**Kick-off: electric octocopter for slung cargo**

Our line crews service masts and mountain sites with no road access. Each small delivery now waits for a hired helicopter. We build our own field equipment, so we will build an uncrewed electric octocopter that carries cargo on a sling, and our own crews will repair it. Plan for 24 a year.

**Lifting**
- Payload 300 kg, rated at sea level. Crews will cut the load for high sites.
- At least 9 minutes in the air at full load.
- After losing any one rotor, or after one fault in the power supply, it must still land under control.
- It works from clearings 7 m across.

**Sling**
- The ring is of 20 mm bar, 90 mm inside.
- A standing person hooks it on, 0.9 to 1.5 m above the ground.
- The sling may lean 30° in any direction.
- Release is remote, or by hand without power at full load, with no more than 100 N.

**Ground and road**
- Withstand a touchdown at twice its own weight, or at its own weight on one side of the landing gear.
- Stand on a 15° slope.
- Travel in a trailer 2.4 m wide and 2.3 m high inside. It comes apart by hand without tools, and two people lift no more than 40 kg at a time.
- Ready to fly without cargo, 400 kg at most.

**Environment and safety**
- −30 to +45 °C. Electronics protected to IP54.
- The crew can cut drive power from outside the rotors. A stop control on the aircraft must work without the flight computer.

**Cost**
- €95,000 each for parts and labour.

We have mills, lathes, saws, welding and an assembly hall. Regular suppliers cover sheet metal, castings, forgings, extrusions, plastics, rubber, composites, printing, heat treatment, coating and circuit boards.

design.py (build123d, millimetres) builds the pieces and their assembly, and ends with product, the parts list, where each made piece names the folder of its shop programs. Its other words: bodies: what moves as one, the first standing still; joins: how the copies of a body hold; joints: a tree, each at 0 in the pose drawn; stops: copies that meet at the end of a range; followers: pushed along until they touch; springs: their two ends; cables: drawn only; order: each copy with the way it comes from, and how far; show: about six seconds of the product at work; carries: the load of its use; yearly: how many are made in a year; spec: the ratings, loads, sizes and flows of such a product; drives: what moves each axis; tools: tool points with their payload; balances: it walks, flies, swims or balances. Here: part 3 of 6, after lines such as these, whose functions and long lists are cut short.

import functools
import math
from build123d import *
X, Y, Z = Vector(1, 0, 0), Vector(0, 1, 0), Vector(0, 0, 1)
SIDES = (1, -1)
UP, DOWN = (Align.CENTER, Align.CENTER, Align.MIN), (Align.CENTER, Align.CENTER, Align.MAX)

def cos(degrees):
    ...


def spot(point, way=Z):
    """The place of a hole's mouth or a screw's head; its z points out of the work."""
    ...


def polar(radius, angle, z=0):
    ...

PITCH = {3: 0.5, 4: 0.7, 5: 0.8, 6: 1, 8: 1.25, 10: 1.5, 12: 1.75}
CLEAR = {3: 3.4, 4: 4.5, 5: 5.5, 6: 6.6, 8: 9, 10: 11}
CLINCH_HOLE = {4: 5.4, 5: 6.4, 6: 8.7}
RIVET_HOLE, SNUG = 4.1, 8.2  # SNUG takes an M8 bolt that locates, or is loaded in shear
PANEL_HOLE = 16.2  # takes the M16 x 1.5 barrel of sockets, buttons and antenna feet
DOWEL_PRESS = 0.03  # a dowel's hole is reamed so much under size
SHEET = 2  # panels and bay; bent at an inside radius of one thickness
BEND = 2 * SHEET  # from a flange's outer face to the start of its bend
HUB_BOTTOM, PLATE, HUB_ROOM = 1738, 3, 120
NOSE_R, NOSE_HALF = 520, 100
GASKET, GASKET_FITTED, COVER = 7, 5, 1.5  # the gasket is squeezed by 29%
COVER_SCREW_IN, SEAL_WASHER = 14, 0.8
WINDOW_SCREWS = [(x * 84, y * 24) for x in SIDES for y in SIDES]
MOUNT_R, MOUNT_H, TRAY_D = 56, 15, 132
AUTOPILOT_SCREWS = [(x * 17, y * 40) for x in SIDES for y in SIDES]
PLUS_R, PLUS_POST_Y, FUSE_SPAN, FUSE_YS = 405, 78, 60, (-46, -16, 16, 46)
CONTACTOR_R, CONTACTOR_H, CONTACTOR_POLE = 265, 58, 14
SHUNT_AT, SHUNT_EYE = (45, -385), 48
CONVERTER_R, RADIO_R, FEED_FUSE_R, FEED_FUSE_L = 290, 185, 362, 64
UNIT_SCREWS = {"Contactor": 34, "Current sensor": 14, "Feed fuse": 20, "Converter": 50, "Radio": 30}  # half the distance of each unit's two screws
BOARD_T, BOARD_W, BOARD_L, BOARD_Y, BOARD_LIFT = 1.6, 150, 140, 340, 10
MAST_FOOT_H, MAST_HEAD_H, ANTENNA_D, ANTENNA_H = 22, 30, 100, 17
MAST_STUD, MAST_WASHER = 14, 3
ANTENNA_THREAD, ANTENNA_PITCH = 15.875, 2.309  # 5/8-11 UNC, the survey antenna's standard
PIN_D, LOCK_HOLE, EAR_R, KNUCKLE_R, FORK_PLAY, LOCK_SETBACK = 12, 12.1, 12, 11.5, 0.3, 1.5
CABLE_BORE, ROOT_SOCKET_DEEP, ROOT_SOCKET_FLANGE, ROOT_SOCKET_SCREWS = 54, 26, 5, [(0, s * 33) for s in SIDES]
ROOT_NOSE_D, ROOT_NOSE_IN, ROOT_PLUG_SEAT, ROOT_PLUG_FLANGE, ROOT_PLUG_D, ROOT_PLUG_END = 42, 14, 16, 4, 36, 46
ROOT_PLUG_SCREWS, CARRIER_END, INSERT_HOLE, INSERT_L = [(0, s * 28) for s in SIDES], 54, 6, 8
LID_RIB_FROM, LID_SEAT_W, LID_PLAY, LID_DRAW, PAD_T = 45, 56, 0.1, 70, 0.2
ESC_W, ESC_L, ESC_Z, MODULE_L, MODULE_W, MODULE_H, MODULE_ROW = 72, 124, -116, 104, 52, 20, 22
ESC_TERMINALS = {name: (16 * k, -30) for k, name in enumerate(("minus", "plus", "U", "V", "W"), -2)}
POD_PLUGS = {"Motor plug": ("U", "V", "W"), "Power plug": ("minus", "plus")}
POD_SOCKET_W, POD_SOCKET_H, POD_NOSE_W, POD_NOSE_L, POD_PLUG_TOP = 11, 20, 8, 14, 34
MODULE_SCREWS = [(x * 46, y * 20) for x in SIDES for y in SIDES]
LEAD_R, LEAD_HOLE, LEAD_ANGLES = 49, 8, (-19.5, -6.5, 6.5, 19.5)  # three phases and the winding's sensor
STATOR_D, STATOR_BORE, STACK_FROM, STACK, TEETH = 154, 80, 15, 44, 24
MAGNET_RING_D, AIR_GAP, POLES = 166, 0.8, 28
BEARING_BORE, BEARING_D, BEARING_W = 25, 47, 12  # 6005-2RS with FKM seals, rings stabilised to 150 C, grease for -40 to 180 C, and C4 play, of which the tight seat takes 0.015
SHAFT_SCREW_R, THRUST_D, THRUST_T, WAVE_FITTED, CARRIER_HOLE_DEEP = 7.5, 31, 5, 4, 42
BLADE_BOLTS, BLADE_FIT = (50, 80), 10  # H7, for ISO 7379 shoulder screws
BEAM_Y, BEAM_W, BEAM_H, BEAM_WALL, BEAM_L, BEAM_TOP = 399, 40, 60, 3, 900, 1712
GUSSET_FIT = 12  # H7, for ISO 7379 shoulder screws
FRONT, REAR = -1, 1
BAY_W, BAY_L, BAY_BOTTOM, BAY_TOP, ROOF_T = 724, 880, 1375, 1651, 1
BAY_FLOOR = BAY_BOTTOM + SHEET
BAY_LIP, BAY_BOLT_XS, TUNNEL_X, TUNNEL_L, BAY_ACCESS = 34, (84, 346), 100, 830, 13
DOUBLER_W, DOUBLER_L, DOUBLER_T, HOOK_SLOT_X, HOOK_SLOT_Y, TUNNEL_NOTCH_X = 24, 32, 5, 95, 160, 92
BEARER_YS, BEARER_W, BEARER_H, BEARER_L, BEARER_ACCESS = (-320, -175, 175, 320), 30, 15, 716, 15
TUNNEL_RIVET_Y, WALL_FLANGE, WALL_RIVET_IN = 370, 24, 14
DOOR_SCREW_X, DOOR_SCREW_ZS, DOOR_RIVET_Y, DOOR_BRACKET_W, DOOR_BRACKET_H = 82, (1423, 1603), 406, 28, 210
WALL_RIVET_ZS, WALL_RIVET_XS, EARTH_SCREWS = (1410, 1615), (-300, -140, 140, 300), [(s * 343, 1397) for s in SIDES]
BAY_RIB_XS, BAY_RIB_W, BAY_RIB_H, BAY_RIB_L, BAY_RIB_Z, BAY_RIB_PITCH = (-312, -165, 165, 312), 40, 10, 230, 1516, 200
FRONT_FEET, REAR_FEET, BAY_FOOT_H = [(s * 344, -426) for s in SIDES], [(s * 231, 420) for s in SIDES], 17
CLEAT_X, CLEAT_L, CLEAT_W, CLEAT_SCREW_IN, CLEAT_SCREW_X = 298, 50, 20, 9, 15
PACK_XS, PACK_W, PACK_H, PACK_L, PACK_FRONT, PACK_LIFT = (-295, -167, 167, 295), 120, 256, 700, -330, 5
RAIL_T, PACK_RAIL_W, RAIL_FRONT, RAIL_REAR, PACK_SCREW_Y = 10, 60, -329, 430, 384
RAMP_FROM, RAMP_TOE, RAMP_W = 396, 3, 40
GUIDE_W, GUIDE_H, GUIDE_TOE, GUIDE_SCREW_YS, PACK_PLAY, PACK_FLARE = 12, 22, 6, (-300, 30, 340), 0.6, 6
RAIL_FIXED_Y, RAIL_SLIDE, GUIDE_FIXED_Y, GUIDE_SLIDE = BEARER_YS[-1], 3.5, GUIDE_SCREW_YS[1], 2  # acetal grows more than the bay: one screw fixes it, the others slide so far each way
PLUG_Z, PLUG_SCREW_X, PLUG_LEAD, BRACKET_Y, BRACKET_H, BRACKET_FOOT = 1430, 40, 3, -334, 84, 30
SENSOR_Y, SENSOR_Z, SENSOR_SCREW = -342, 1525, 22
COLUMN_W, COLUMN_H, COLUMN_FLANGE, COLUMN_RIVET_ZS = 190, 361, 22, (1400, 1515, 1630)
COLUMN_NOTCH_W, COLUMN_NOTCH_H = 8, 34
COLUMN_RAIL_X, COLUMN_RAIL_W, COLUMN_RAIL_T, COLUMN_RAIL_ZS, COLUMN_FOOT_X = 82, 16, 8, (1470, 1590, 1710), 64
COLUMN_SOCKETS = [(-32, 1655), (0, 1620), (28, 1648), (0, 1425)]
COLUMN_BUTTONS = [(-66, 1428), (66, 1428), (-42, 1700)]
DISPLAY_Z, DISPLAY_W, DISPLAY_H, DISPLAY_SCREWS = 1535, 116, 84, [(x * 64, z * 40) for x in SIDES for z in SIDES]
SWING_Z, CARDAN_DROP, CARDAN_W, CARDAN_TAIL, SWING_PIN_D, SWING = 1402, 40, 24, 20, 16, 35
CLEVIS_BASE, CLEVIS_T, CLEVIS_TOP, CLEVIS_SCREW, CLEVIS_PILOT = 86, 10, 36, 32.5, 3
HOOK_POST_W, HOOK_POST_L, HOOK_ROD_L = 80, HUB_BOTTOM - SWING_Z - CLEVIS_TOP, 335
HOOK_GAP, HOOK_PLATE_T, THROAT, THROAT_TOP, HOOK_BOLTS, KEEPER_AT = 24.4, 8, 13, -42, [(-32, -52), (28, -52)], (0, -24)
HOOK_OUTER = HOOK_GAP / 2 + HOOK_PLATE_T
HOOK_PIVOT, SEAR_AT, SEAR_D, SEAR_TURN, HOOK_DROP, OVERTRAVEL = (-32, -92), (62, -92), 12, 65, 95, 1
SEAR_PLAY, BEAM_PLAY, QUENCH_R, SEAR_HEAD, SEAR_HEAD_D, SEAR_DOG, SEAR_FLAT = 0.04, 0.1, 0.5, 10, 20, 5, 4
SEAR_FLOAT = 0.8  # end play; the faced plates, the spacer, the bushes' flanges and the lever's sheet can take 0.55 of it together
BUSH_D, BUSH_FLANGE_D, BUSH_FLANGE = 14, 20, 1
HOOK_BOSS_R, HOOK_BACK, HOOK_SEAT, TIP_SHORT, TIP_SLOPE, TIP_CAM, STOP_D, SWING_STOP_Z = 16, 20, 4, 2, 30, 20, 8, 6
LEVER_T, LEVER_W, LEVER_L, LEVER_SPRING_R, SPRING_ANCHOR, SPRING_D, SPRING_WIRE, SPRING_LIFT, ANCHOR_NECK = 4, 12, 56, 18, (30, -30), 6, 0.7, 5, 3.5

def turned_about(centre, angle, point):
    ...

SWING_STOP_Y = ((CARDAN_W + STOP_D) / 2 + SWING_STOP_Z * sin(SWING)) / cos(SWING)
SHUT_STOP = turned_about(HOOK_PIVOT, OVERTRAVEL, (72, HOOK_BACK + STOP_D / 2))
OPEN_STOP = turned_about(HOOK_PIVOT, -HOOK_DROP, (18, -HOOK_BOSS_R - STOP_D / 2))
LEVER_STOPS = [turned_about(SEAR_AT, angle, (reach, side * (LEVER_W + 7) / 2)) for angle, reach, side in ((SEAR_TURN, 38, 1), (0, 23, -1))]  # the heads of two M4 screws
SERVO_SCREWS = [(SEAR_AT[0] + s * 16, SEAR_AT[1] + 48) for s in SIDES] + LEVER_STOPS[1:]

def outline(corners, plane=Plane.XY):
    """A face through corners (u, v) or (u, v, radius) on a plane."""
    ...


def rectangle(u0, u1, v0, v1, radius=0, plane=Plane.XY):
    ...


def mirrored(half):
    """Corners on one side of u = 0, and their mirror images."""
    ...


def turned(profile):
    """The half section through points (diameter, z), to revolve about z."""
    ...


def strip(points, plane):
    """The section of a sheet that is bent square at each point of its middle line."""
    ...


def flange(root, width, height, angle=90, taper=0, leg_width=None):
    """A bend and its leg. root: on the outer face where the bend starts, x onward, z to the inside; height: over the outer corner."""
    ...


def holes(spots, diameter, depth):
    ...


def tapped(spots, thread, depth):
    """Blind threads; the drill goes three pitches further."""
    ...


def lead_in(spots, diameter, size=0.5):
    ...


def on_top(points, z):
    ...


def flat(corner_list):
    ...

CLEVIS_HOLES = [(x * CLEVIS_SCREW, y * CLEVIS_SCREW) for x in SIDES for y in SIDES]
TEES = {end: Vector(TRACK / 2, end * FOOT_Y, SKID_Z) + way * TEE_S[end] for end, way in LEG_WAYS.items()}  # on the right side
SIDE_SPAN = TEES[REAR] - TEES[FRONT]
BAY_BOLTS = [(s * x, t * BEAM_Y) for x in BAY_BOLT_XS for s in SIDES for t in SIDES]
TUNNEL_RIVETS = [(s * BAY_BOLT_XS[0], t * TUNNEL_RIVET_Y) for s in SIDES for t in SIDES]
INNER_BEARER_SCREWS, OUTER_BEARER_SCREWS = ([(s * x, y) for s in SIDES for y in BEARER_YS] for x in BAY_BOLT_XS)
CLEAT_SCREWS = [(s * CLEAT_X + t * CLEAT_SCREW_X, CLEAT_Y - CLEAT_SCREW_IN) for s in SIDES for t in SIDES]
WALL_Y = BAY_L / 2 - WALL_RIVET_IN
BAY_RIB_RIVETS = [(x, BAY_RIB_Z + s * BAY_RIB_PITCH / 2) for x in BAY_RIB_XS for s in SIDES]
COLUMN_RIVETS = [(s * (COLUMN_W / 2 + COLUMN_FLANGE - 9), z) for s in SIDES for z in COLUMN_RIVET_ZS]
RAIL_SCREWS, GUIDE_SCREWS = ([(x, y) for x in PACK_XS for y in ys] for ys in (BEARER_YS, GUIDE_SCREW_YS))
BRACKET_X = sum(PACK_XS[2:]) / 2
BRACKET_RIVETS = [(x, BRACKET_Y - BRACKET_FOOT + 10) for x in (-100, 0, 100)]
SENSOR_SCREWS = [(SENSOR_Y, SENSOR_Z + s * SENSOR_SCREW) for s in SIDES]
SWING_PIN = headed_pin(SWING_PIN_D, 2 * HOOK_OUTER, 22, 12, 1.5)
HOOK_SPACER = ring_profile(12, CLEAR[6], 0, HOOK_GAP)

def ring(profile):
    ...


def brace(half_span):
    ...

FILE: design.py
def make_front_cross_tube():
    return brace(TEES[FRONT].X)


def make_rear_cross_tube():
    return brace(TEES[REAR].X)


def make_side_brace():
    return brace(SIDE_SPAN.length / 2)


# ---------------------------------------------------------------- bay and column; z counts from the underside of the bay's floor

BAY_H = BAY_TOP - BAY_BOTTOM


def in_bay(points, way, offset):
    """Spots on an upright wall that faces along x or y; points: (across, height above the ground)."""
    across = X if abs(way.Y) else Y
    return [spot(way * offset + across * u + Z * (z - BAY_BOTTOM), way) for u, z in points]


def in_front_wall(points):
    return [(x, y + BAY_L / 2) for x, y in points]


def sliding_holes(screws, fixed_y, slide, thickness):
    """For M4 screws through a sheet on z = 0: round holes at fixed_y, and slots along y for the others."""
    holes(on_top([(x, y) for x, y in screws if y == fixed_y], thickness), CLEAR[4], thickness)
    with BuildSketch() as slots:
        with Locations(*[(x, y) for x, y in screws if y != fixed_y]):
            SlotCenterToCenter(2 * slide, CLEAR[4], rotation=90)
    extrude(slots.sketch, thickness, mode=Mode.SUBTRACT)


def make_bay_shell():
    side, low, high = (BAY_W - SHEET) / 2, SHEET / 2, BAY_H - SHEET / 2
    with BuildPart() as shell:
        extrude(strip(mirrored([(BAY_W / 2 - BAY_LIP, high), (side, high), (side, low)]), Plane.XZ), BAY_L / 2, both=True)
        extrude(rectangle(-HOOK_SLOT_X, HOOK_SLOT_X, -HOOK_SLOT_Y, HOOK_SLOT_Y, 12), SHEET, mode=Mode.SUBTRACT)  # the hook hangs out here
        holes(on_top([(x, y) for x, y in BAY_BOLTS if abs(x) > TUNNEL_X], BAY_H), CLEAR[6], SHEET)
        holes(on_top(BAY_BOLTS, SHEET), BAY_ACCESS, SHEET)  # the bay's screws and their driver pass here
        brackets = [(s * BRACKET_X + x, y) for s in SIDES for x, y in BRACKET_RIVETS]
        holes(on_top(TUNNEL_RIVETS + brackets + [(x, -WALL_Y) for x in WALL_RIVET_XS], SHEET), RIVET_HOLE, SHEET)
        sliding_holes(RAIL_SCREWS, RAIL_FIXED_Y, RAIL_SLIDE, SHEET)
        holes(on_top(FRONT_FEET, SHEET), CLEAR[4], SHEET)
        holes(on_top(INNER_BEARER_SCREWS, SHEET), CLEAR[5], SHEET)
        holes(on_top(OUTER_BEARER_SCREWS, SHEET), CLINCH_HOLE[5], SHEET)
        holes(on_top([(x, PACK_SCREW_Y) for x in PACK_XS], SHEET), CLINCH_HOLE[6], SHEET)
        holes(on_top(REAR_FEET, SHEET), CLINCH_HOLE[4], SHEET)
        for way in (X, -X):
            holes(in_bay([(-WALL_Y, z) for z in WALL_RIVET_ZS], way, BAY_W / 2), RIVET_HOLE, SHEET)
            holes(in_bay(SENSOR_SCREWS, way, BAY_W / 2), CLEAR[5], SHEET)
            holes(in_bay([(SENSOR_Y, SENSOR_Z)], way, BAY_W / 2), 14, SHEET)
    return shell.part


def make_tunnel_wall():
    """Parts the packs from the sling, and hangs the floor on the beams."""
    web, lip = TUNNEL_X - SHEET / 2, TUNNEL_X - BAY_LIP + 4
    with BuildPart() as wall:
        extrude(strip([(lip, 1.5 * SHEET), (web, 1.5 * SHEET), (web, BAY_H - SHEET / 2), (lip, BAY_H - SHEET / 2)], Plane.XZ), TUNNEL_L / 2, both=True)
        for y in (-320, -160, 0, 160, 320):
            extrude(rectangle(y - 70, y + 70, 40, BAY_H - 30, 25, Plane.YZ.offset(TUNNEL_X)), -SHEET, mode=Mode.SUBTRACT)
        extrude(rectangle(0, TUNNEL_NOTCH_X, -HOOK_SLOT_Y, HOOK_SLOT_Y, 12), 2 * SHEET, mode=Mode.SUBTRACT)
        holes(on_top([p for p in TUNNEL_RIVETS if p[0] > 0], 2 * SHEET), RIVET_HOLE, SHEET)
        holes(on_top([p for p in INNER_BEARER_SCREWS if p[0] > 0], 2 * SHEET), CLINCH_HOLE[5], SHEET)
        bolts = [(BAY_BOLT_XS[0], s * BEAM_Y) for s in SIDES]
        holes(on_top(bolts, BAY_H), CLEAR[6], SHEET)
        holes(on_top(bolts, 2 * SHEET), BAY_ACCESS, SHEET)
        holes(in_bay([(s * DOOR_RIVET_Y, z) for s in SIDES for z in DOOR_SCREW_ZS], X, TUNNEL_X), RIVET_HOLE, SHEET)
    return wall.part


def make_floor_bearer():
    """A channel across the floor, its back on z = 0; it carries the packs' rails to the walls."""
    half = BEARER_W / 2
    with BuildPart() as bearer:
        extrude(outline(mirrored([(half, 0), (half, BEARER_H), (half - SHEET, BEARER_H), (half - SHEET, SHEET)]), Plane.YZ), BEARER_L / 2, both=True)
        holes(on_top([(x, 0) for x in PACK_XS], SHEET), BEARER_ACCESS, SHEET)  # the heads of the rails' screws slide in these
        holes(on_top([(s * x, 0) for x in BAY_BOLT_XS for s in SIDES], SHEET), CLEAR[5], SHEET)
    return bearer.part


def make_lip_doubler():
    """Clamps a lip of the bay to the beam, right up to its bend."""
    with BuildPart() as doubler:
        extrude(rectangle(-DOUBLER_W / 2, DOUBLER_W / 2, -DOUBLER_L / 2, DOUBLER_L / 2, 3), DOUBLER_T)
        holes([Pos(0, 0, DOUBLER_T)], CLEAR[6], DOUBLER_T)
    return doubler.part


def make_bay_cleat():
    """An angle on the roof's ledge, its corner on x; the bay is pushed back until it meets the front beam."""
    with BuildPart() as cleat:
        extrude(outline([(0, 0), (CLEAT_W, 0), (CLEAT_W, SHEET), (SHEET, SHEET), (SHEET, CLEAT_W), (0, CLEAT_W)], Plane.YZ), CLEAT_L / 2, both=True)
        holes(on_top([(s * CLEAT_SCREW_X, CLEAT_SCREW_IN) for s in SIDES], SHEET), CLEAR[4], SHEET)
    return cleat.part


def make_bay_roof():
    with BuildPart() as roof:
        extrude(rectangle(-BAY_W / 2, BAY_W / 2, -BAY_L / 2, BAY_L / 2, 3), ROOF_T)
        extrude(rectangle(-68, 68, -90, 150, 20), ROOF_T, mode=Mode.SUBTRACT)  # the hook hangs through
        holes(on_top(BAY_BOLTS, ROOF_T), CLEAR[6], ROOF_T)
        sliding_holes(GUIDE_SCREWS, GUIDE_FIXED_Y, GUIDE_SLIDE, ROOF_T)
        holes(on_top(CLEAT_SCREWS, ROOF_T), CLEAR[4], ROOF_T)
    return roof.part


def make_bay_front():
    """A tray that fills the front of the shell; its face lies at y = 0 and its flanges point to +y."""
    half, low, high = BAY_W / 2 - SHEET - BEND, SHEET + BEND, BAY_H - BEND
    lip = BAY_W / 2 - BAY_LIP - 1
    with BuildPart() as wall:
        extrude(outline(mirrored([(half - 3, low), (half - 3, low + 3), (half, low + 3), (half, high - 3), (lip, high - 3), (lip, high)]), Plane.XZ), -SHEET)
        for s in SIDES:
            add(flange(Plane((s * half, 0, (low + high) / 2), x_dir=s * X, z_dir=Y), high - low - 6, WALL_FLANGE))
        add(flange(Plane((0, 0, low), x_dir=-Z, z_dir=Y), 2 * half - 6, WALL_FLANGE))
        add(flange(Plane((0, 0, high), x_dir=Z, z_dir=Y), 2 * lip, WALL_FLANGE - 4))
        holes(in_bay(BAY_RIB_RIVETS, -Y, 0), RIVET_HOLE, SHEET)
        holes(in_bay(EARTH_SCREWS, -Y, 0), CLINCH_HOLE[6], SHEET)
        holes(on_top(in_front_wall(FRONT_FEET), 2 * SHEET) + on_top(in_front_wall(CLEAT_SCREWS), BAY_H), CLINCH_HOLE[4], SHEET)
        for way in (X, -X):
            holes(in_bay([(WALL_RIVET_IN, z) for z in WALL_RIVET_ZS], way, BAY_W / 2 - SHEET), RIVET_HOLE, SHEET)
        holes(on_top([(x, WALL_RIVET_IN) for x in WALL_RIVET_XS], 2 * SHEET), RIVET_HOLE, SHEET)
        holes(in_bay(COLUMN_RIVETS, -Y, 0), RIVET_HOLE, SHEET)
        extrude(rectangle(-80, 80, 130, BAY_H - 20, 20, Plane.XZ), -SHEET, mode=Mode.SUBTRACT)  # cables pass into the column
    return wall.part


DOOR_SCREWS = [(s * DOOR_SCREW_X, z) for s in SIDES for z in DOOR_SCREW_ZS]
DOOR_MIDDLE = sum(DOOR_SCREW_ZS) / 2
DOOR_BRACKET_ZS = [z - DOOR_MIDDLE for z in DOOR_SCREW_ZS]


def make_bay_door():
    """A lid that lies on the end of the shell, at y = 0; its flanges point outward, so it needs no fit."""
    low, high, face = SHEET / 2, BAY_H - SHEET / 2, SHEET / 2
    with BuildPart() as door:
        extrude(strip([(WALL_FLANGE, low), (face, low), (face, high), (WALL_FLANGE, high)], Plane.YZ), BAY_W / 2, both=True)
        holes(in_bay(DOOR_SCREWS, Y, SHEET), CLEAR[6], SHEET)
    return door.part


def make_door_bracket():
    """Riveted in the tunnel, clear of the packs' way; z counts from its middle."""
    web, face = TUNNEL_X - 1.5 * SHEET, (BAY_L - SHEET) / 2
    with BuildPart() as bracket:
        extrude(strip([(web, DOOR_RIVET_Y - 9), (web, face), (TUNNEL_X - SHEET - DOOR_BRACKET_W, face)], Plane.XY), DOOR_BRACKET_H / 2, both=True)
        holes([spot((TUNNEL_X - SHEET, DOOR_RIVET_Y, z), X) for z in DOOR_BRACKET_ZS], RIVET_HOLE, SHEET)
        holes([spot((DOOR_SCREW_X, BAY_L / 2, z), Y) for z in DOOR_BRACKET_ZS], CLINCH_HOLE[6], SHEET)
    return bracket.part


def make_bay_rib():
    """A channel along x, its back on z = 0."""
    half = BAY_RIB_W / 2
    with BuildPart() as rib:
        extrude(outline(mirrored([(half, 0), (half, BAY_RIB_H), (half - SHEET, BAY_RIB_H), (half - SHEET, SHEET)]), Plane.YZ), BAY_RIB_L / 2, both=True)
        holes(on_top([(s * BAY_RIB_PITCH / 2, 0) for s in SIDES], SHEET), RIVET_HOLE, SHEET)
    return rib.part


def rail_blank():
    half = PACK_RAIL_W / 2
    with BuildPart() as blank:
        extrude(outline(mirrored([(half, RAIL_FRONT), (half, RAMP_FROM), (RAMP_W / 2, RAIL_REAR)])), RAIL_T)
        for start, end in zip(BEARER_YS, BEARER_YS[1:]):
            extrude(rectangle(12 - half, half - 12, start + 14, end - 14, 10), RAIL_T, mode=Mode.SUBTRACT)
    return blank.part


def make_pack_rail():
    """Its tapered ramp centres a pack that is set on the sill, and lifts it."""
    with BuildPart() as rail:
        add(rail_blank())
        extrude(outline([(RAMP_FROM, RAIL_T), (RAIL_REAR, RAMP_TOE), (RAIL_REAR, RAIL_T)], Plane.YZ), PACK_RAIL_W, both=True, mode=Mode.SUBTRACT)
        holes(on_top([(0, y) for y in BEARER_YS], RAIL_T), 4, RAIL_T)
        holes([Pos(0, PACK_SCREW_Y, RAIL_T)], CLEAR[6], RAIL_T)
    return rail.part


def make_pack_guide():
    """Hangs under the roof and keeps a pack upright; x runs along the bay, y up from the roof. Its ramp begins where the rail has centred the pack; both sides are faced."""
    rear = PACK_FRONT + PACK_L
    bays = [p for start, end in zip(GUIDE_SCREW_YS, GUIDE_SCREW_YS[1:]) for p in ((start + 16, 0), (start + 22, -9, 4), (end - 22, -9, 4), (end - 16, 0))]
    with BuildPart() as guide:
        extrude(outline([(PACK_FRONT, 0), *bays, (rear + 30, 0), (rear + 30, -GUIDE_TOE), (rear - 20, -GUIDE_H), (PACK_FRONT, -GUIDE_H)]), GUIDE_W)
        tapped([spot((y, 0, GUIDE_W / 2), Y) for y in GUIDE_SCREW_YS], 4, 12)
    return guide.part


def make_socket_bracket():
    """Carries the sockets of two packs."""
    upright, centre = BRACKET_Y - SHEET / 2, PLUG_Z - BAY_BOTTOM
    with BuildPart() as bracket:
        extrude(strip([(BRACKET_Y - BRACKET_FOOT, 1.5 * SHEET), (upright, 1.5 * SHEET), (upright, BRACKET_H)], Plane.YZ), 120, both=True)
        holes(on_top(BRACKET_RIVETS, 2 * SHEET), RIVET_HOLE, SHEET)
        for x in PACK_XS[2:]:
            extrude(rectangle(x - BRACKET_X - 31, x - BRACKET_X + 31, centre - 16, centre + 16, 5, Plane.XZ.offset(-BRACKET_Y)), SHEET, mode=Mode.SUBTRACT)
            holes(in_bay([(x - BRACKET_X + s * PLUG_SCREW_X, PLUG_Z) for s in SIDES], Y, BRACKET_Y), CLEAR[4], SHEET)
    return bracket.part


COLUMN_DEEP = NOSE_R - BAY_L / 2
COLUMN_RAIL_SCREWS = [(s * COLUMN_RAIL_X, z) for s in SIDES for z in COLUMN_RAIL_ZS]


def make_column():
    """Its face lies at y = 0; the mains rise inside it from the bay to the hub."""
    side, back = (COLUMN_W - SHEET) / 2, COLUMN_DEEP - SHEET / 2
    with BuildPart() as column:
        extrude(strip(mirrored([(COLUMN_W / 2 + COLUMN_FLANGE, back), (side, back), (side, SHEET / 2)]), Plane.XY.offset(BEND + 3)), COLUMN_H - BEND - 3)
        width = COLUMN_W - 2 * BEND - 6
        extrude(rectangle(-width / 2, width / 2, 0, SHEET, plane=Plane.XY.offset(BEND)), 3)
        add(flange(Plane((0, 0, BEND), x_dir=-Z, z_dir=Y), width, COLUMN_DEEP - 1))
        with Locations(*((s * (COLUMN_W / 2 + COLUMN_FLANGE), back, COLUMN_H) for s in SIDES)):  # the flanges clear the beam's saddles
            Box(2 * COLUMN_NOTCH_W, 2 * SHEET, 2 * COLUMN_NOTCH_H, mode=Mode.SUBTRACT)
        holes(in_bay(COLUMN_RIVETS, Y, COLUMN_DEEP), RIVET_HOLE, SHEET)
        holes(in_bay(COLUMN_SOCKETS + COLUMN_BUTTONS, -Y, 0), PANEL_HOLE, SHEET)
        holes(in_bay(COLUMN_RAIL_SCREWS, -Y, 0), CLINCH_HOLE[4], SHEET)
        holes(in_bay([(x, DISPLAY_Z + z) for x, z in DISPLAY_SCREWS], -Y, 0), CLEAR[3], SHEET)
        centre = DISPLAY_Z - BAY_BOTTOM
        extrude(rectangle(-DISPLAY_W / 2, DISPLAY_W / 2, centre - DISPLAY_H / 2, centre + DISPLAY_H / 2, 3, Plane.XZ), -SHEET, mode=Mode.SUBTRACT)
        holes(on_top([(s * COLUMN_FOOT_X, 22) for s in SIDES], SHEET), CLINCH_HOLE[5], SHEET)
    return column.part


def make_column_rail():
    """Along x, from its middle screw."""
    zs = [z - COLUMN_RAIL_ZS[1] for z in COLUMN_RAIL_ZS]
    with BuildPart() as rail:
        Box(zs[-1] - zs[0] + 44, COLUMN_RAIL_W, COLUMN_RAIL_T, align=UP)
        holes(on_top([(z, 0) for z in zs], COLUMN_RAIL_T), CLEAR[4], COLUMN_RAIL_T)
    return rail.part


# ---------------------------------------------------------------- cargo hook


def make_hook_post():
    """Four rods draw it between the hub and the clevis; it brings the hook down to where a hand reaches it and the sling clears the bay."""
    half = HOOK_POST_W / 2
    with BuildPart() as post:
        with BuildSketch():
            add(rectangle(-half, half, -half, half, SHEET + 1))
            add(rectangle(SHEET - half, half - SHEET, SHEET - half, half - SHEET, 1), mode=Mode.SUBTRACT)
        extrude(amount=HOOK_POST_L)
    return post.part


CLEVIS_STOPS = [(s * SWING_STOP_Y, SWING_STOP_Z) for s in SIDES]
HOOK_STOPS = [(y, -z) for y, z in CLEVIS_STOPS]


def make_hook_clevis():
    """The origin is the swing pin's middle; a round pilot centres it in the post."""
    with BuildPart() as clevis:
        extrude(rectangle(-CLEVIS_BASE / 2, CLEVIS_BASE / 2, -CLEVIS_BASE / 2, CLEVIS_BASE / 2, 6, Plane.XY.offset(CLEVIS_TOP)), -CLEVIS_T)
        with Locations((0, 0, CLEVIS_TOP)):
            Cylinder(HOOK_POST_W / 2 - SHEET - 0.3, CLEVIS_PILOT, align=UP)
        for s in SIDES:
            extrude(outline(mirrored([(33, CLEVIS_TOP - CLEVIS_T), (33, 0, 6), (8, -17, 12)]), Plane.YZ.offset(s * HOOK_GAP / 2)), s * HOOK_PLATE_T)
        holes([spot((HOOK_OUTER, 0, 0), X)], SWING_PIN_D, 2 * HOOK_OUTER)
        lead_in([spot((HOOK_OUTER, 0, 0), X)], SWING_PIN_D)
        holes([spot((HOOK_OUTER, y, z), X) for y, z in CLEVIS_STOPS], STOP_D - DOWEL_PRESS, 2 * HOOK_OUTER)
        holes(on_top(CLEVIS_HOLES, CLEVIS_TOP), CLEAR[8], CLEVIS_T)
    return clevis.part


CARDAN_BORE = SWING_PIN_D + 0.1


def make_cardan_block():
    """Its two greased bores cross at right angles, the upper one at the origin along y; its ends swing between dowels."""
    half = CARDAN_W / 2
    with BuildPart() as block:
        extrude(rectangle(-half, half, -half, half, plane=Plane.XY.offset(CARDAN_TAIL)), -CARDAN_DROP - 2 * CARDAN_TAIL)
        holes([spot((0, half, 0), Y), spot((half, 0, -CARDAN_DROP), X)], CARDAN_BORE, CARDAN_W)
    return block.part


def make_swing_pin():
    with BuildPart() as pin:
        revolve(turned(SWING_PIN), Axis.Z)
    return pin.part


HOOK_SEATS = ([SHUT_STOP, OPEN_STOP, *HOOK_STOPS], STOP_D - DOWEL_PRESS), ([HOOK_PIVOT], PIN_D - DOWEL_PRESS), ([SEAR_AT], BUSH_D), ([(0, 0)], SWING_PIN_D)
SEAT_LEAD = 0.6


def make_hook_plate():
    """x and y are the aircraft's y and z; the sling's ring lies in the throat. It is faced to its thickness within 0.05, on which the sear's play and the load pin's clip depend."""
    bottom = HOOK_PIVOT[1] - 26
    corners = [(0, 21, 16), (-34, -1, 8), (-34, -24, 20), (-46, -44, 20), (-46, -80, 20), (-64, -100, 10), (-64, bottom, 8), (-THROAT, bottom, 6), (-THROAT, THROAT_TOP, 12), (THROAT, THROAT_TOP, 12),
               (THROAT, bottom, 6), (94, bottom, 12), (88, -36, 10), (46, -30, 14), (34, -18, 10), (34, -1, 8)]
    with BuildPart() as plate:
        extrude(outline(corners), HOOK_PLATE_T)
        holes(on_top(HOOK_BOLTS, HOOK_PLATE_T), CLEAR[6], HOOK_PLATE_T)
        for points, bore in HOOK_SEATS:
            holes(on_top(points, HOOK_PLATE_T), bore, HOOK_PLATE_T)
            lead_in(on_top(points, HOOK_PLATE_T), bore, SEAT_LEAD)
        holes(on_top(SERVO_SCREWS + [LEVER_STOPS[0], KEEPER_AT, SPRING_ANCHOR], HOOK_PLATE_T), 4, HOOK_PLATE_T)
    return plate.part


def make_hook_spacer():
    return ring(HOOK_SPACER)


def make_load_beam():
    """The origin is its pivot; the ring lies in the hollow of its back. Its tip rests on the sear's round, and so can't turn it; pushed shut, its end cams the sear aside."""
    slope, seat, tip = math.tan(math.radians(TIP_SLOPE)), -HOOK_PIVOT[0], SEAR_AT[0] - HOOK_PIVOT[0] - TIP_SHORT
    rest = (SEAR_D - SEAR_PLAY) / 2 / cos(TIP_SLOPE) - TIP_SHORT * slope
    corners = [(-HOOK_BOSS_R, -HOOK_BOSS_R, HOOK_BOSS_R), (tip - (rest + HOOK_BOSS_R) / slope, -HOOK_BOSS_R, 20), (tip, rest), (tip - (HOOK_BACK - rest) * math.tan(math.radians(TIP_CAM)), HOOK_BACK),
               (seat + 20, HOOK_BACK, 8), (seat, HOOK_SEAT, THROAT), (seat - 18, HOOK_BOSS_R, 8), (-HOOK_BOSS_R, HOOK_BOSS_R, HOOK_BOSS_R)]
    with BuildPart() as beam:
        extrude(outline(corners), CARDAN_W)
        holes([Pos(0, 0, CARDAN_W)], PIN_D + BEAM_PLAY, CARDAN_W)
    return beam.part


SEAR_SEAT = HOOK_OUTER + BUSH_FLANGE + SEAR_FLOAT / 2  # from the hook's middle to the sear's head, and to its lever
SEAR_CUT = [-SEAR_SEAT - s * (HOOK_GAP / 2 + SEAR_FLOAT) for s in SIDES]
SEAR_END = -2 * SEAR_SEAT - LEVER_T
SEAR = [(0, SEAR_END), (SEAR_D - SEAR_PLAY - 1, SEAR_END), (SEAR_D - SEAR_PLAY, SEAR_END + 0.5), (SEAR_D - SEAR_PLAY, 0), (SEAR_HEAD_D - 1, 0), (SEAR_HEAD_D, 0.5), (SEAR_HEAD_D, SEAR_HEAD - 0.5), (SEAR_HEAD_D - 1, SEAR_HEAD), (0, SEAR_HEAD)]


def make_sear():
    """A shaft cut to a half round between the plates. The servo's finger pushes the half that is left of its head, so that beam or lever can turn it ahead of the servo."""
    with BuildPart() as sear:
        revolve(turned(SEAR), Axis.Z)
        fillet(sear.edges().filter_by_position(Axis.Z, -0.1, 0.1).sort_by(SortBy.LENGTH)[0], QUENCH_R)
        for flat_x, start, end in ((0, *SEAR_CUT), (0, SEAR_HEAD - SEAR_DOG, 2 * SEAR_HEAD), (-SEAR_FLAT, SEAR_END - 5, QUENCH_R - 2 * SEAR_SEAT)):
            extrude(rectangle(-SEAR_HEAD_D, flat_x, start, end, QUENCH_R, Plane.XZ), SEAR_HEAD_D, both=True, mode=Mode.SUBTRACT)
        tapped([spot((0, 0, SEAR_END), -Z)], 5, 9)
    return sear.part


def make_release_lever():
    """Opens the hook by hand or lanyard, with 60 N at the full load; its spring shuts the sear."""
    with BuildPart() as lever:
        with BuildSketch():
            SlotCenterPoint((LEVER_L / 2, 0), (0, 0), LEVER_W)
            Circle(SEAR_HEAD_D / 2)
            with BuildSketch(mode=Mode.SUBTRACT):
                Circle(SEAR_D / 2 + 0.1)
                split(bisect_by=Plane.YZ.offset(-SEAR_FLAT - 0.1))
        extrude(amount=LEVER_T)
        holes([Pos(LEVER_SPRING_R, 0, LEVER_T)], 4, LEVER_T)
        holes([Pos(LEVER_L, 0, LEVER_T)], 6, LEVER_T)
    return lever.part


LEVER_FACE = -SEAR_SEAT - LEVER_T
SPRING_POSTS = Vector(*SPRING_ANCHOR, -HOOK_OUTER), Vector(*turned_about(SEAR_AT, SEAR_TURN, (LEVER_SPRING_R, 0)), LEVER_FACE)
SPRING_WAY = (SPRING_POSTS[1] - SPRING_POSTS[0]).normalized()
SPRING_ENDS = [post - Z * SPRING_LIFT + SPRING_WAY * s * (ANCHOR_NECK + SPRING_D * abs(SPRING_WAY.Z)) / 2 for post, s in zip(SPRING_POSTS, SIDES)]
SPRING_FITTED, SPRING_FREE, SPRING_COILS = (SPRING_ENDS[1] - SPRING_ENDS[0]).length, 40, 40


def make_sear_spring():
    """Hooked on two anchors; it pulls 6 N shut and 13 N open."""
    with BuildPart() as spring:
        Cylinder(SPRING_D / 2, SPRING_FITTED, align=UP)
        holes([Pos(0, 0, SPRING_FITTED)], SPRING_D - 2 * SPRING_WIRE, SPRING_FITTED)
    return spring.part


# ---------------------------------------------------------------- standard parts

CAP_HEADS = {4: (7, 3), 5: (8.5, 4), 6: (10, 5), 8: (13, 6)}  # head, key
BUTTON_HEADS = {3: (5.7, 2), 4: (7.6, 2.5), 5: (9.5, 3), 6: (10.5, 4), 8: (14, 5)}
SHOULDER_SCREWS = {BLADE_FIT: (25, 8, 13, 6.25, 2.8, 16, 7, 5), GUSSET_FIT: (50, 10, 16, 7.9, 3, 18, 8, 6)}  # ISO 7379: shoulder's length, thread, its length, neck, its length, head, its height, key
WASHERS = {8: (8.4, 16, 1.6), 10: (10.5, 20, 2)}  # ISO 7089
LOCK_NUTS = {5: (8, 4.7, 6.2), 6: (10, 5.2, 7), 8: (13, 6.8, 9.2), 10: (16, 8.4, 11.4)}  # across flats, hexagon, height
TIE_L, TIE_OUT = 155, 5
CLINCH_NUTS = {4: (7.9, 2), 5: (8.7, 2), 6: (11, 4)}


def hexagon(across_flats, z=0):
    return outline(flat(polar(across_flats / 2 / cos(30), 60 * k) for k in range(6)), Plane.XY.offset(z))


def screw(thread, length, head, key):
    top = head[-1][1]
    with BuildPart() as part:
        revolve(turned([(0, -length), (thread - 1, -length), (thread, 0.5 - length), *head, (0, top)]), Axis.Z)
        extrude(hexagon(key, top), -0.35 * thread, mode=Mode.SUBTRACT)
    return part.part


def make_cap_screw(thread, length):
    head, key = CAP_HEADS[thread]
    return screw(thread, length, [(thread, 0), (head, 0), (head, 0.9 * thread), (0.9 * head, thread)], key)


def make_button_screw(thread, length):
    head, key = BUTTON_HEADS[thread]
    return screw(thread, length, [(thread, 0), (head, 0), (head, 0.08 * thread), (0.82 * head, 0.34 * thread), (0.7 * thread + 0.6, 0.55 * thread)], key)


def make_shoulder_screw(diameter):
    """The head's underside lies on z = 0. The h8 shoulder ends short of the grip, so the nut clamps."""
    length, thread, tail, neck, neck_length, head, height, key = SHOULDER_SCREWS[diameter]
    shoulder = diameter - 0.02
    return screw(thread, length + tail, [(thread, -length - neck_length), (neck, -length - neck_length), (neck, -length), (shoulder - 0.8, -length), (shoulder, 0.4 - length), (shoulder, 0),
                                         (head, 0), (head, height - 0.7), (head - 1.4, height)], key)


def make_washer(thread):
    bore, outside, thickness = WASHERS[thread]
    return revolved([(bore, 0), (outside, 0), (outside, thickness), (bore, thickness)])


EYE_NUT_H = 13


def make_eye_nut():
    with BuildPart() as nut:
        Cone(8, 6, EYE_NUT_H + 2, align=UP)
        with Locations((0, 0, EYE_NUT_H + 11)):
            Torus(9, 2.5, rotation=(0, 90, 0))
        holes([spot((0, 0, 0), -Z)], 8, EYE_NUT_H)
    return nut.part


def make_countersunk_screw():
    return screw(6, 25, [(6, -3.72), (13.44, 0)], 4)


def make_lock_nut(thread):
    flats, body, height = LOCK_NUTS[thread]
    with BuildPart() as nut:
        extrude(hexagon(flats), body)
        Cylinder(0.47 * flats, height, align=UP)
        holes([Pos(0, 0, height)], thread, height)
    return nut.part


def make_panel_nut():
    with BuildPart() as nut:
        extrude(hexagon(24), 8)
        holes([Pos(0, 0, 8)], 16, 8)
    return nut.part


def make_gland_nut():
    return make_breather_nut()


def make_breather_nut():
    with BuildPart() as nut:
        extrude(hexagon(18), 6)
        holes([Pos(0, 0, 6)], 12, 6)
    return nut.part


def revolved(profile):
    with BuildPart() as part:
        revolve(turned(profile), Axis.Z)
    return part.part


def make_clinch_nut(thread):
    body, height = CLINCH_NUTS[thread]
    return revolved([(thread, -0.9), (CLINCH_HOLE[thread], -0.9), (CLINCH_HOLE[thread], 0), (body, 0), (body, height), (thread, height)])

def make_blind_rivet():
    grip = 2 * SHEET
    return revolved([(0, 0.6), (2.5, 0.6), (2.5, 1.7), (6, 1.3), (8.4, 0.6), (8.4, 0), (4, 0), (4, -grip), (5.8, -grip - 0.2), (5.8, -grip - 1.6), (4.3, -grip - 4), (3.6, -grip - 5.6), (0, -grip - 5.6)])


def make_dowel(diameter):
    return revolved([(0, 0), (0.8 * diameter, 0), (diameter, 0.1 * diameter), (diameter, 40 - 0.1 * diameter), (0.8 * diameter, 40), (0, 40)])


def e_clip(groove, outside, thickness):
    mouth, reach = 0.42 * groove, outside / 2 + 1
    with BuildPart() as clip:
        Cylinder(outside / 2, thickness, align=UP)
        holes([Pos(0, 0, thickness)], groove, thickness)
        extrude(outline([(0, -mouth), (0.3 * groove, -mouth), (reach, -0.6 * groove), (reach, 0.6 * groove), (0.3 * groove, mouth), (0, mouth)]), thickness, mode=Mode.SUBTRACT)
    return clip.part


def make_swing_clip():
    return e_clip(12, 23, 1.3)


def make_lock_clip():
    """Its straight leg lies on x, in the pin's cross hole; the wavy leg springs 0.85 to pass over the pin."""
    wire, length, y = 2.5, 42, 11.4
    grip, loop, bend = (PIN_D + wire) / 2 + 0.02, 6, 5
    x = math.sqrt((grip + bend) ** 2 - y ** 2)
    back = -x - math.sqrt((bend + loop) ** 2 - (y - loop) ** 2)
    f, g, tip = loop / (loop + bend), grip / (grip + bend), length + back - loop - wire / 2
    with BuildPart() as clip:
        with BuildLine() as path:
            run = Line((tip, 0), (back, 0))
            for point in ((back - f * (x + back), loop + f * (y - loop)), (-g * x, g * y), (g * x, g * y), (x + 0.77 * bend, y - 0.64 * bend)):
                run = TangentArc(run @ 1, point, tangent=run % 1)
        with BuildSketch(Plane.YZ.offset(tip)):
            Circle(wire / 2)
        sweep(path=path.line)
    return clip.part


def make_rod(thread, length):
    return revolved([(0, -length), (thread - 1, -length), (thread, 0.5 - length), (thread, 0), (0, 0)])


def make_threaded_insert():
    return revolved([(5, -INSERT_L), (INSERT_HOLE, -INSERT_L), (INSERT_HOLE, 0), (5, 0)])


def make_sear_bush():
    return revolved([(SEAR_D, -HOOK_PLATE_T), (BUSH_D - 0.4, -HOOK_PLATE_T), (BUSH_D, 0.6 - HOOK_PLATE_T), (BUSH_D, 0), (BUSH_FLANGE_D, 0), (BUSH_FLANGE_D, BUSH_FLANGE), (SEAR_D, BUSH_FLANGE, 0.9)])


def make_sear_washer():
    return revolved([(5.3, 0), (15, 0), (15, 1.2), (5.3, 1.2)])


def make_spring_anchor():
    neck_top = SPRING_LIFT + 3.5
    return revolved([(0, -LEVER_T), (4, -LEVER_T), (4, 0), (7, 0), (7, 1.5), (ANCHOR_NECK, 1.5), (ANCHOR_NECK, neck_top), (6, neck_top), (6, neck_top + 1.5), (0, neck_top + 1.5)])


def make_wave_spring():
    return revolved([(BEARING_BORE + 0.4, 0), (30, 0), (30, WAVE_FITTED), (BEARING_BORE + 0.4, WAVE_FITTED)])


def make_dome_nut():
    with BuildPart() as nut:
        extrude(hexagon(8), 4)
        revolve(turned([(0, 0), (7.6, 0), (7.6, 10, 3.7), (0, 10)]), Axis.Z)
        holes([spot((0, 0, 0), -Z)], 5, 6)
    return nut.part


def make_thumb_screw():
    return revolved([(0, -20), (5, -20), (6, -19.5), (6, 0), (23, 0), (24, 0.5), (24, 4.5), (23, 5), (0, 5)])


def make_cover_spacer():
    return revolved([(4.3, 0), (8, 0), (8, GASKET_FITTED), (4.3, GASKET_FITTED)])


def make_board_standoff():
    with BuildPart() as standoff:
        extrude(hexagon(5.5), BOARD_LIFT)
        holes([Pos(0, 0, BOARD_LIFT)], 3, BOARD_LIFT)
    return standoff.part


def make_grommet(hole, bore):
    return revolved([(bore, -2), (1.1 * hole, -2), (1.1 * hole, 0), (hole, 0), (hole, PLATE), (hole + 5, PLATE), (hole + 5, PLATE + 2), (bore, PLATE + 2)])


def make_wire_seal(bore, length):
    """Its sleeve is drawn as free; the hole squeezes its wall by a sixth."""
    free = LEAD_HOLE + (LEAD_HOLE - bore) / 5
    return revolved([(bore, -length), (LEAD_HOLE - 0.6, -length), (free, 1 - length), (free, 0), (10, 0), (10, 1.5), (bore, 1.5)])


def make_cable_gland():
    with BuildPart() as gland:
        revolve(turned([(0, -8), (12, -8), (12, 5.5), (16.7, 5.5), (16.7, 16), (15.9, 17), (12, 22), (0, 22)]), Axis.Z)
        extrude(hexagon(15), 3.5)
        holes([Pos(0, 0, 22)], 5, 30)
    return gland.part


def make_seal_washer():
    return revolved([(4.3, 0), (9, 0), (9, SEAL_WASHER), (4.3, SEAL_WASHER)])


def make_mast_washer():
    return revolved([(17, 0), (50, 0), (50, MAST_WASHER), (17, MAST_WASHER)])


def make_rubber_mount():
    return revolved([(0, -10), (4, -10), (4, 0), (15, 0), (15, MOUNT_H), (4, MOUNT_H), (4, MOUNT_H - 5), (0, MOUNT_H - 5)])


def make_column_foot():
    return revolved([(5.3, 0), (25, 0), (21, -20, 2), (11, -20), (11, -5), (5.3, -5)])


def make_bay_foot():
    return revolved([(4.3, 0), (18, 0), (15, -BAY_FOOT_H, 1), (8.5, -BAY_FOOT_H), (8.5, -4), (4.3, -4)])


def make_breather():
    return revolved([(7, -10), (12, -10), (12, 0), (17, 0), (17, 4), (14, 6), (0, 6), (0, 2), (7, 2)])


def make_bearing_inner():
    return revolved([(BEARING_BORE, 0), (32, 0), (32, BEARING_W), (BEARING_BORE, BEARING_W)])


def make_bearing_outer():
    inner, lip = 32.4, 41
    return revolved([(inner, 0.3), (lip, 0.3), (lip, 0), (BEARING_D - 1.2, 0), (BEARING_D, 0.6), (BEARING_D, BEARING_W - 0.6), (BEARING_D - 1.2, BEARING_W),
                     (lip, BEARING_W), (lip, BEARING_W - 0.3), (inner, BEARING_W - 0.3)])


# ---------------------------------------------------------------- bought units


def make_wound_stator():
    with BuildPart() as stator:
        with BuildSketch(Plane.XY.offset(STACK_FROM)):
            Circle(STATOR_D / 2)
            Circle(STATOR_BORE / 2, mode=Mode.SUBTRACT)
            with PolarLocations(STATOR_D / 2, TEETH, 180 / TEETH):
                Rectangle(30, 3, mode=Mode.SUBTRACT)  # cooling air rises between the coils
            for k in range(1, 6):  # and through the yoke
                SlotArc(CenterArc((0, 0), 47, 60 * k - 18, 36), 7, mode=Mode.SUBTRACT)
        extrude(amount=STACK)
        coil = rectangle(-6.5, 6.5, STACK_FROM - 5.5, STACK_FROM + STACK + 5.5, 5, Plane.YZ.offset(54))
        add([Solid.extrude(coil, X * 18).rotate(Axis.Z, k * 360 / TEETH) for k in range(TEETH)])
        with Locations(*(polar(LEAD_R, angle, STACK_FROM) for angle in LEAD_ANGLES)):
            Cylinder(3.5, 6, align=DOWN)  # the leads leave here
    return stator.part


def make_magnet_ring():
    with BuildPart() as rotor:
        with BuildSketch(Plane.XY.offset(STACK_FROM - 1)):
            Circle(MAGNET_RING_D / 2)
            Circle(STATOR_D / 2 + AIR_GAP, mode=Mode.SUBTRACT)
            with PolarLocations(STATOR_D / 2 + AIR_GAP, POLES):
                Rectangle(6, 2.5, mode=Mode.SUBTRACT)
        extrude(amount=STACK + 2)
    return rotor.part


def module_base():
    return rectangle(-MODULE_L / 2, MODULE_L / 2, -MODULE_W / 2, MODULE_W / 2, 3, Plane.XY.offset(-MODULE_H))


def make_module_pad():
    """Fills what is left between the module's base and its seat; the 80 W cross it at about 1 K."""
    with BuildPart() as pad:
        extrude(module_base(), -PAD_T)
        holes(on_top(MODULE_SCREWS, -MODULE_H), CLEAR[4], PAD_T)
    return pad.part


def make_power_module():
    """Under the board: base plate at the bottom, four pillars and two rows of pins on top."""
    with BuildPart() as module:
        extrude(module_base(), MODULE_H - 3)
        with Locations(*on_top(MODULE_SCREWS, 0)):
            Cylinder(3.5, 3, align=DOWN)
        with Locations(*on_top([(0, s * MODULE_ROW) for s in SIDES], 0)):
            Box(72, 1.5, 3, align=DOWN)
        holes(on_top(MODULE_SCREWS, 0), 3, 7)
        holes([spot((x, y, -MODULE_H), -Z) for x, y in MODULE_SCREWS], 4, 10)
    return module.part


def pole_span(poles, margin):
    return ESC_TERMINALS[poles[0]][0] - margin, ESC_TERMINALS[poles[-1]][0] + margin


POD_ROW, POD_MOUTH = ESC_TERMINALS["U"][1], BOARD_T + POD_SOCKET_H
POD_LATCH_W, POD_CATCH, POD_CATCH_Z = 10, 1, POD_MOUTH - 9


def on_outer_side(poles, corners):
    """A section at the middle of a plug; corners: (distance from the socket's outer side, z)."""
    return outline([(POD_ROW - POD_SOCKET_W / 2 - out, z) for out, z in corners], Plane.YZ.offset(sum(pole_span(poles, 0)) / 2))


def make_pod_socket():
    """Stands on the controller board. Each of its two pockets has a key, and on its outer side a ramped catch for the plug's latch."""
    with BuildPart() as socket:
        extrude(rectangle(*pole_span(list(ESC_TERMINALS), 9), POD_ROW - POD_SOCKET_W / 2, POD_ROW + POD_SOCKET_W / 2, 1, Plane.XY.offset(BOARD_T)), POD_SOCKET_H)
        for poles in POD_PLUGS.values():
            extrude(keyed(*pole_span(poles, 7), POD_NOSE_W / 2, POD_MOUTH), -POD_NOSE_L, mode=Mode.SUBTRACT)
            extrude(on_outer_side(poles, [(0, POD_CATCH_Z), (POD_CATCH, POD_CATCH_Z), (POD_CATCH, POD_CATCH_Z + 1), (0, POD_CATCH_Z + 4)]), POD_LATCH_W / 2, both=True)
    return socket.part


def keyed(start, end, half, z):
    return outline([(start, POD_ROW - half), (end, POD_ROW - half), (end, POD_ROW + half), (start + 3, POD_ROW + half), (start, POD_ROW + half - 3)], Plane.XY.offset(z))


def make_pod_plug(poles):
    """Its one latch is a rocker on the outer side: a thumb on its upper end lifts the hook off the catch."""
    (start, end), hook, web = pole_span(poles, 6.85), POD_CATCH_Z - 0.2, POD_MOUTH + 2
    rocker = [(0, web), (1.6, web), (1.6, hook), (0.3, hook), (0.3, hook - 1), (1.6, hook - 3), (2.8, hook - 3), (2.8, POD_PLUG_TOP), (1.6, POD_PLUG_TOP), (1.6, web + 1), (0, web + 1)]
    with BuildPart() as plug:
        extrude(keyed(start, end, POD_NOSE_W / 2 - 0.15, POD_MOUTH), 0.2 - POD_NOSE_L)
        extrude(rectangle(start - 0.5, end + 0.5, POD_ROW - POD_SOCKET_W / 2, POD_ROW + POD_SOCKET_W / 2, 2, Plane.XY.offset(POD_MOUTH)), POD_PLUG_TOP - POD_MOUTH)
        extrude(on_outer_side(poles, rocker), POD_LATCH_W / 2, both=True)
    return plug.part


def make_root_socket():
    """Its gasketed flange lies on z = 0, and seals the hub when the arm is off; a funnel leads the plug in."""
    body, bore = CABLE_BORE - 0.2, ROOT_NOSE_D + 0.4
    with BuildPart() as socket:
        revolve(turned([(0, -ROOT_SOCKET_DEEP), (body - 2, -ROOT_SOCKET_DEEP), (body, 1 - ROOT_SOCKET_DEEP), (body, 0), (78, 0), (78, ROOT_SOCKET_FLANGE), (bore + 8, ROOT_SOCKET_FLANGE),
                        (bore, ROOT_SOCKET_FLANGE - 4), (bore, -ROOT_NOSE_IN - 0.5), (0, -ROOT_NOSE_IN - 0.5)]), Axis.Z)
        with Locations((-bore / 2, 0, -ROOT_NOSE_IN - 0.5)):
            Box(5, 4, ROOT_NOSE_IN - 2, align=UP)  # key
        holes(on_top(ROOT_SOCKET_SCREWS, ROOT_SOCKET_FLANGE), CLEAR[4], ROOT_SOCKET_FLANGE)
    return socket.part


def make_root_plug():
    face = ROOT_PLUG_SEAT - ROOT_PLUG_FLANGE
    with BuildPart() as plug:
        revolve(turned([(0, -ROOT_NOSE_IN), (ROOT_NOSE_D - 3, -ROOT_NOSE_IN), (ROOT_NOSE_D, 1.5 - ROOT_NOSE_IN), (ROOT_NOSE_D, face), (70, face), (70, ROOT_PLUG_SEAT),
                        (ROOT_PLUG_D, ROOT_PLUG_SEAT), (ROOT_PLUG_D, ROOT_PLUG_END), (0, ROOT_PLUG_END)]), Axis.Z)
        with Locations((-ROOT_NOSE_D / 2, 0, -ROOT_NOSE_IN)):
            Box(5.4, 4.6, ROOT_NOSE_IN, align=UP, mode=Mode.SUBTRACT)  # keyway
        holes(on_top(ROOT_PLUG_SCREWS, ROOT_PLUG_SEAT), CLEAR[5], ROOT_PLUG_FLANGE)
    return plug.part


def make_navigation_lamp():
    with BuildPart() as lamp:
        extrude(rectangle(-42, 42, -28, 28, 8), 30, taper=6)
        Cylinder(6, 9, align=DOWN)
        holes([spot((0, 0, -9), -Z)], 6, 9)
    return lamp.part


def make_antenna():
    return revolved([(ANTENNA_THREAD, 0), (ANTENNA_D - 8, 0), (ANTENNA_D, 3), (ANTENNA_D, 6), (ANTENNA_D - 8, 7), (ANTENNA_D - 12, ANTENNA_H, 5), (0, ANTENNA_H), (0, 13.5), (ANTENNA_THREAD, 13.5)])


def unit_threads(points, thread, depth, z=0, way=1):
    return [{"male": False, "d": thread, "pitch": PITCH[thread], "from": [x, y, z], "to": [x, y, z + way * depth]} for x, y in points]


def feet(unit):
    return [(s * UNIT_SCREWS[unit], 0) for s in SIDES]


def underside(points):
    return [spot((x, y, 0), -Z) for x, y in points]


CONTACTOR_POLES = [(0, s * CONTACTOR_POLE) for s in SIDES]


def make_contactor():
    with BuildPart() as contactor:
        extrude(rectangle(-42, 42, -16, 16, 10), 12)
        Cylinder(28, CONTACTOR_H - 5, align=UP)
        with Locations(*on_top(CONTACTOR_POLES, 0)):
            Cylinder(8, CONTACTOR_H, align=UP)
        Box(36, 3, CONTACTOR_H + 8, align=UP)
        holes(on_top(CONTACTOR_POLES, CONTACTOR_H), 6, 12)
        holes(underside(feet("Contactor")), 5, 9)
    return contactor.part


def make_current_sensor():
    with BuildPart() as sensor:
        extrude(outline(mirrored([(21, 0), (21, SHUNT_EYE + 20, 12)]), Plane.XZ), 9, both=True)
        holes([spot((0, 9, SHUNT_EYE), Y)], 21, 18)
        holes(underside(feet("Current sensor")), 5, 9)
    return sensor.part


def make_feed_fuse():
    with BuildPart() as holder:
        extrude(rectangle(-FEED_FUSE_L / 2, FEED_FUSE_L / 2, -13, 13, 3), 26)
        extrude(rectangle(-21, 25, -8, 8, 2), 30)  # the cartridge's carrier
        holes(underside(feet("Feed fuse")), 5, 9)
    return holder.part


def make_converter():
    with BuildPart() as converter:
        extrude(rectangle(-62, 62, -36, 36, 4), 36)
        with Locations(*((0, y, 36) for y in range(-25, 26, 10))):
            Box(130, 6, 12, align=DOWN, mode=Mode.SUBTRACT)
        holes(underside(feet("Converter")), 5, 9)
    return converter.part


def make_radio():
    with BuildPart() as radio:
        extrude(rectangle(-40, 40, -30, 30, 5), 24)
        with Locations(*(spot((40, s * 18, 13), X) for s in SIDES)):
            Cylinder(3.2, 9, align=UP)  # aerial sockets
        holes(underside(feet("Radio")), 5, 9)
    return radio.part


def make_flight_controller():
    with BuildPart() as autopilot:
        extrude(rectangle(-22, 22, -47, 47, 4), 16)
        extrude(rectangle(-19, 19, -19, 19, 3), 38)
        with Locations(*((x, s * 33, 16) for s in SIDES for x in (-10, 10))):
            Box(12, 5, 4, align=DOWN, mode=Mode.SUBTRACT)  # sockets
        holes(underside(AUTOPILOT_SCREWS), 3, 8)
    return autopilot.part


def make_stereo_camera():
    with BuildPart() as camera:
        extrude(rectangle(-90, 90, -29, 29, 4), 24)
        with Locations((-56, 0), (0, 0), (56, 0)):
            Cylinder(12, 1.5, align=DOWN)
        holes(underside(WINDOW_SCREWS), 3, 8)
    return camera.part


def make_display():
    with BuildPart() as display:
        extrude(rectangle(-69, 69, -47, 47, 3), 14)
        holes(underside(DISPLAY_SCREWS), 3, 8)
    return display.part


def make_ground_sensor():
    """Its back lies on z = 0 against the bay; it looks along -y."""
    with BuildPart() as sensor:
        levels = ((74, 0, 56), (56, 0, 70), (-36, 0, 70), (-78, 11, 58))  # y, and the body's inner and outer z there
        loft([rectangle(-28, 28, inner, outer, 5, Plane.XZ.offset(-y)) for y, inner, outer in levels], ruled=True)
        with Locations(spot((0, -78, 34), -Y)):
            Cone(19, 15, 18, align=UP)
        holes(underside([(0, s * SENSOR_SCREW) for s in SIDES]), 5, 10)
    return sensor.part


def make_insulating_post(height):
    with BuildPart() as post:
        extrude(hexagon(19), height)
        holes([Pos(0, 0, height), spot((0, 0, 0), -Z)], 6, 11)
    return post.part


def make_arm_fuse():
    with BuildPart() as fuse:
        Box(FUSE_SPAN + 18, 16, 2, align=UP)
        with Locations((0, 0, 1)):
            Cylinder(10, 34, rotation=(0, 90, 0))
        holes(on_top([(s * FUSE_SPAN / 2, 0) for s in SIDES], 2), 6.6, 2)
    return fuse.part


FEED_LUG, ARM_LUG, MAIN_LUG = (12, 6, 22), (12, 9, 26), (17, 16, 36)  # palm, barrel, length


def make_cable_lug(palm, barrel, length):
    with BuildPart() as lug:
        extrude(outline([(-palm / 2, -palm / 2, 0.4 * palm), (14, -0.45 * barrel), (14, 0.45 * barrel), (-palm / 2, palm / 2, 0.4 * palm)]), 2)
        with Locations(spot((12, 0, barrel / 2), X)):
            Cylinder(barrel / 2, length - 12, align=UP)
        holes([Pos(0, 0, 2)], 6.4, 2)
    return lug.part


def make_panel_socket():
    with BuildPart() as socket:
        revolve(turned([(0, -17), (16, -17), (16, 0), (20, 0), (20, 4), (12, 4), (12, -5), (8.4, -5), (8.4, 3.5), (0, 3.5)]), Axis.Z)
        holes([Pos(polar(2.5, 90 * k, 3.5)) for k in range(4)], 1.2, 6)
    return socket.part


def make_push_button():
    return revolved([(0, -26), (13, -26), (13, -16), (16, -16), (16, 0), (18, 0), (17, 1.8), (12.4, 1.8), (12.4, 0.6), (11.6, 0.6), (11.6, 1.5), (0, 1.5)])


def make_arming_plug():
    return revolved([(8.5, -4), (12, -4), (12, 4), (17, 4), (17, 16), (13, 18), (13, 34), (0, 34), (0, 4), (8.5, 4)])


def make_stop_button():
    return revolved([(0, -13), (22, -13), (22, 0), (29.5, 0), (29.5, 11), (18, 11), (18, 20), (40, 20, 1.5), (40, 39, 9), (0, 39)])


def make_stop_nut():
    return revolved([(22, -SHEET - 6), (29, -SHEET - 6), (29, -SHEET), (22, -SHEET)])


def make_stop_contacts():
    with BuildPart() as contacts:
        extrude(rectangle(-14.75, 14.75, -14.75, 14.75, 2, Plane.XY.offset(-13)), -6)
        with Locations((-5, 0, -19), (5, 0, -19)):
            Box(9.7, 38, 28, align=DOWN)
    return contacts.part


def flared_groove(width, z):
    """Seen from above; it widens toward the pack's front."""
    half = (width + PACK_PLAY) / 2
    return outline(mirrored([(half + PACK_FLARE, PACK_FRONT), (half, PACK_FRONT + 30), (half, PACK_FRONT + PACK_L)]), Plane.XY.offset(z))


def make_battery_pack():
    """Its grooves ride on the rail and the guide; a two-pole plug at the front, a handle and a lug at the rear. z counts from the bay's floor."""
    rear, bottom, plug = PACK_FRONT + PACK_L, PACK_LIFT, PLUG_Z - BAY_FLOOR
    with BuildPart() as pack:
        extrude(rectangle(-PACK_W / 2, PACK_W / 2, bottom, bottom + PACK_H, 8, Plane.XZ.offset(-rear)), PACK_L)
        extrude(flared_groove(PACK_RAIL_W, 0), RAIL_T, mode=Mode.SUBTRACT)
        extrude(flared_groove(GUIDE_W, BAY_TOP - BAY_FLOOR), -GUIDE_H - 2, mode=Mode.SUBTRACT)
        extrude(rectangle(-20, 20, rear, PACK_SCREW_Y + 11, plane=Plane.XY.offset(RAIL_T)), 4)
        holes([Pos(0, PACK_SCREW_Y, RAIL_T + 4)], CLEAR[6], 4)
        extrude(rectangle(-26, 26, plug - 11, plug + 11, 4, Plane.XZ.offset(-PACK_FRONT)), 26)
        chamfer(pack.faces().sort_by(Axis.Y)[0].edges(), PLUG_LEAD)
        extrude(outline([(rear, 90), (rear + 30, 90, 12), (rear + 30, 220, 12), (rear, 220), (rear, 208), (rear + 20, 208, 5), (rear + 20, 102, 5), (rear, 102)], Plane.YZ), 10, both=True)
    return pack.part


def make_pack_socket():
    """Its flange lies on z = 0, on the front of the bracket; its insert floats by 2 each way, behind a funnel."""
    with BuildPart() as socket:
        extrude(rectangle(-47, 47, -20, 20, 4), 8)
        extrude(rectangle(-32, 32, -20, 20, 4), 44)
        extrude(rectangle(-26.2, 26.2, -11.2, 11.2, 4), 21, mode=Mode.SUBTRACT)
        chamfer(socket.faces().sort_by(Axis.Z)[0].inner_wires()[0].edges(), PLUG_LEAD)
        holes(underside([(s * PLUG_SCREW_X, 0) for s in SIDES]), 4, 8)
    return socket.part


CELL_HEAD, KEEPER_T = 16, 3


def make_load_cell():
    """A load pin; its head lies on z = 0, and a screw through the head's lug keeps its gauges upright."""
    with BuildPart() as cell:
        revolve(turned(SWING_PIN[:-3] + [(26, 0), (26, CELL_HEAD - 1), (24, CELL_HEAD), (0, CELL_HEAD)]), Axis.Z)
        extrude(rectangle(-6, 6, KEEPER_AT[1] - 5, -10, 4), KEEPER_T)
        holes([Pos(*KEEPER_AT, KEEPER_T)], CLEAR[4], KEEPER_T)
    return cell.part
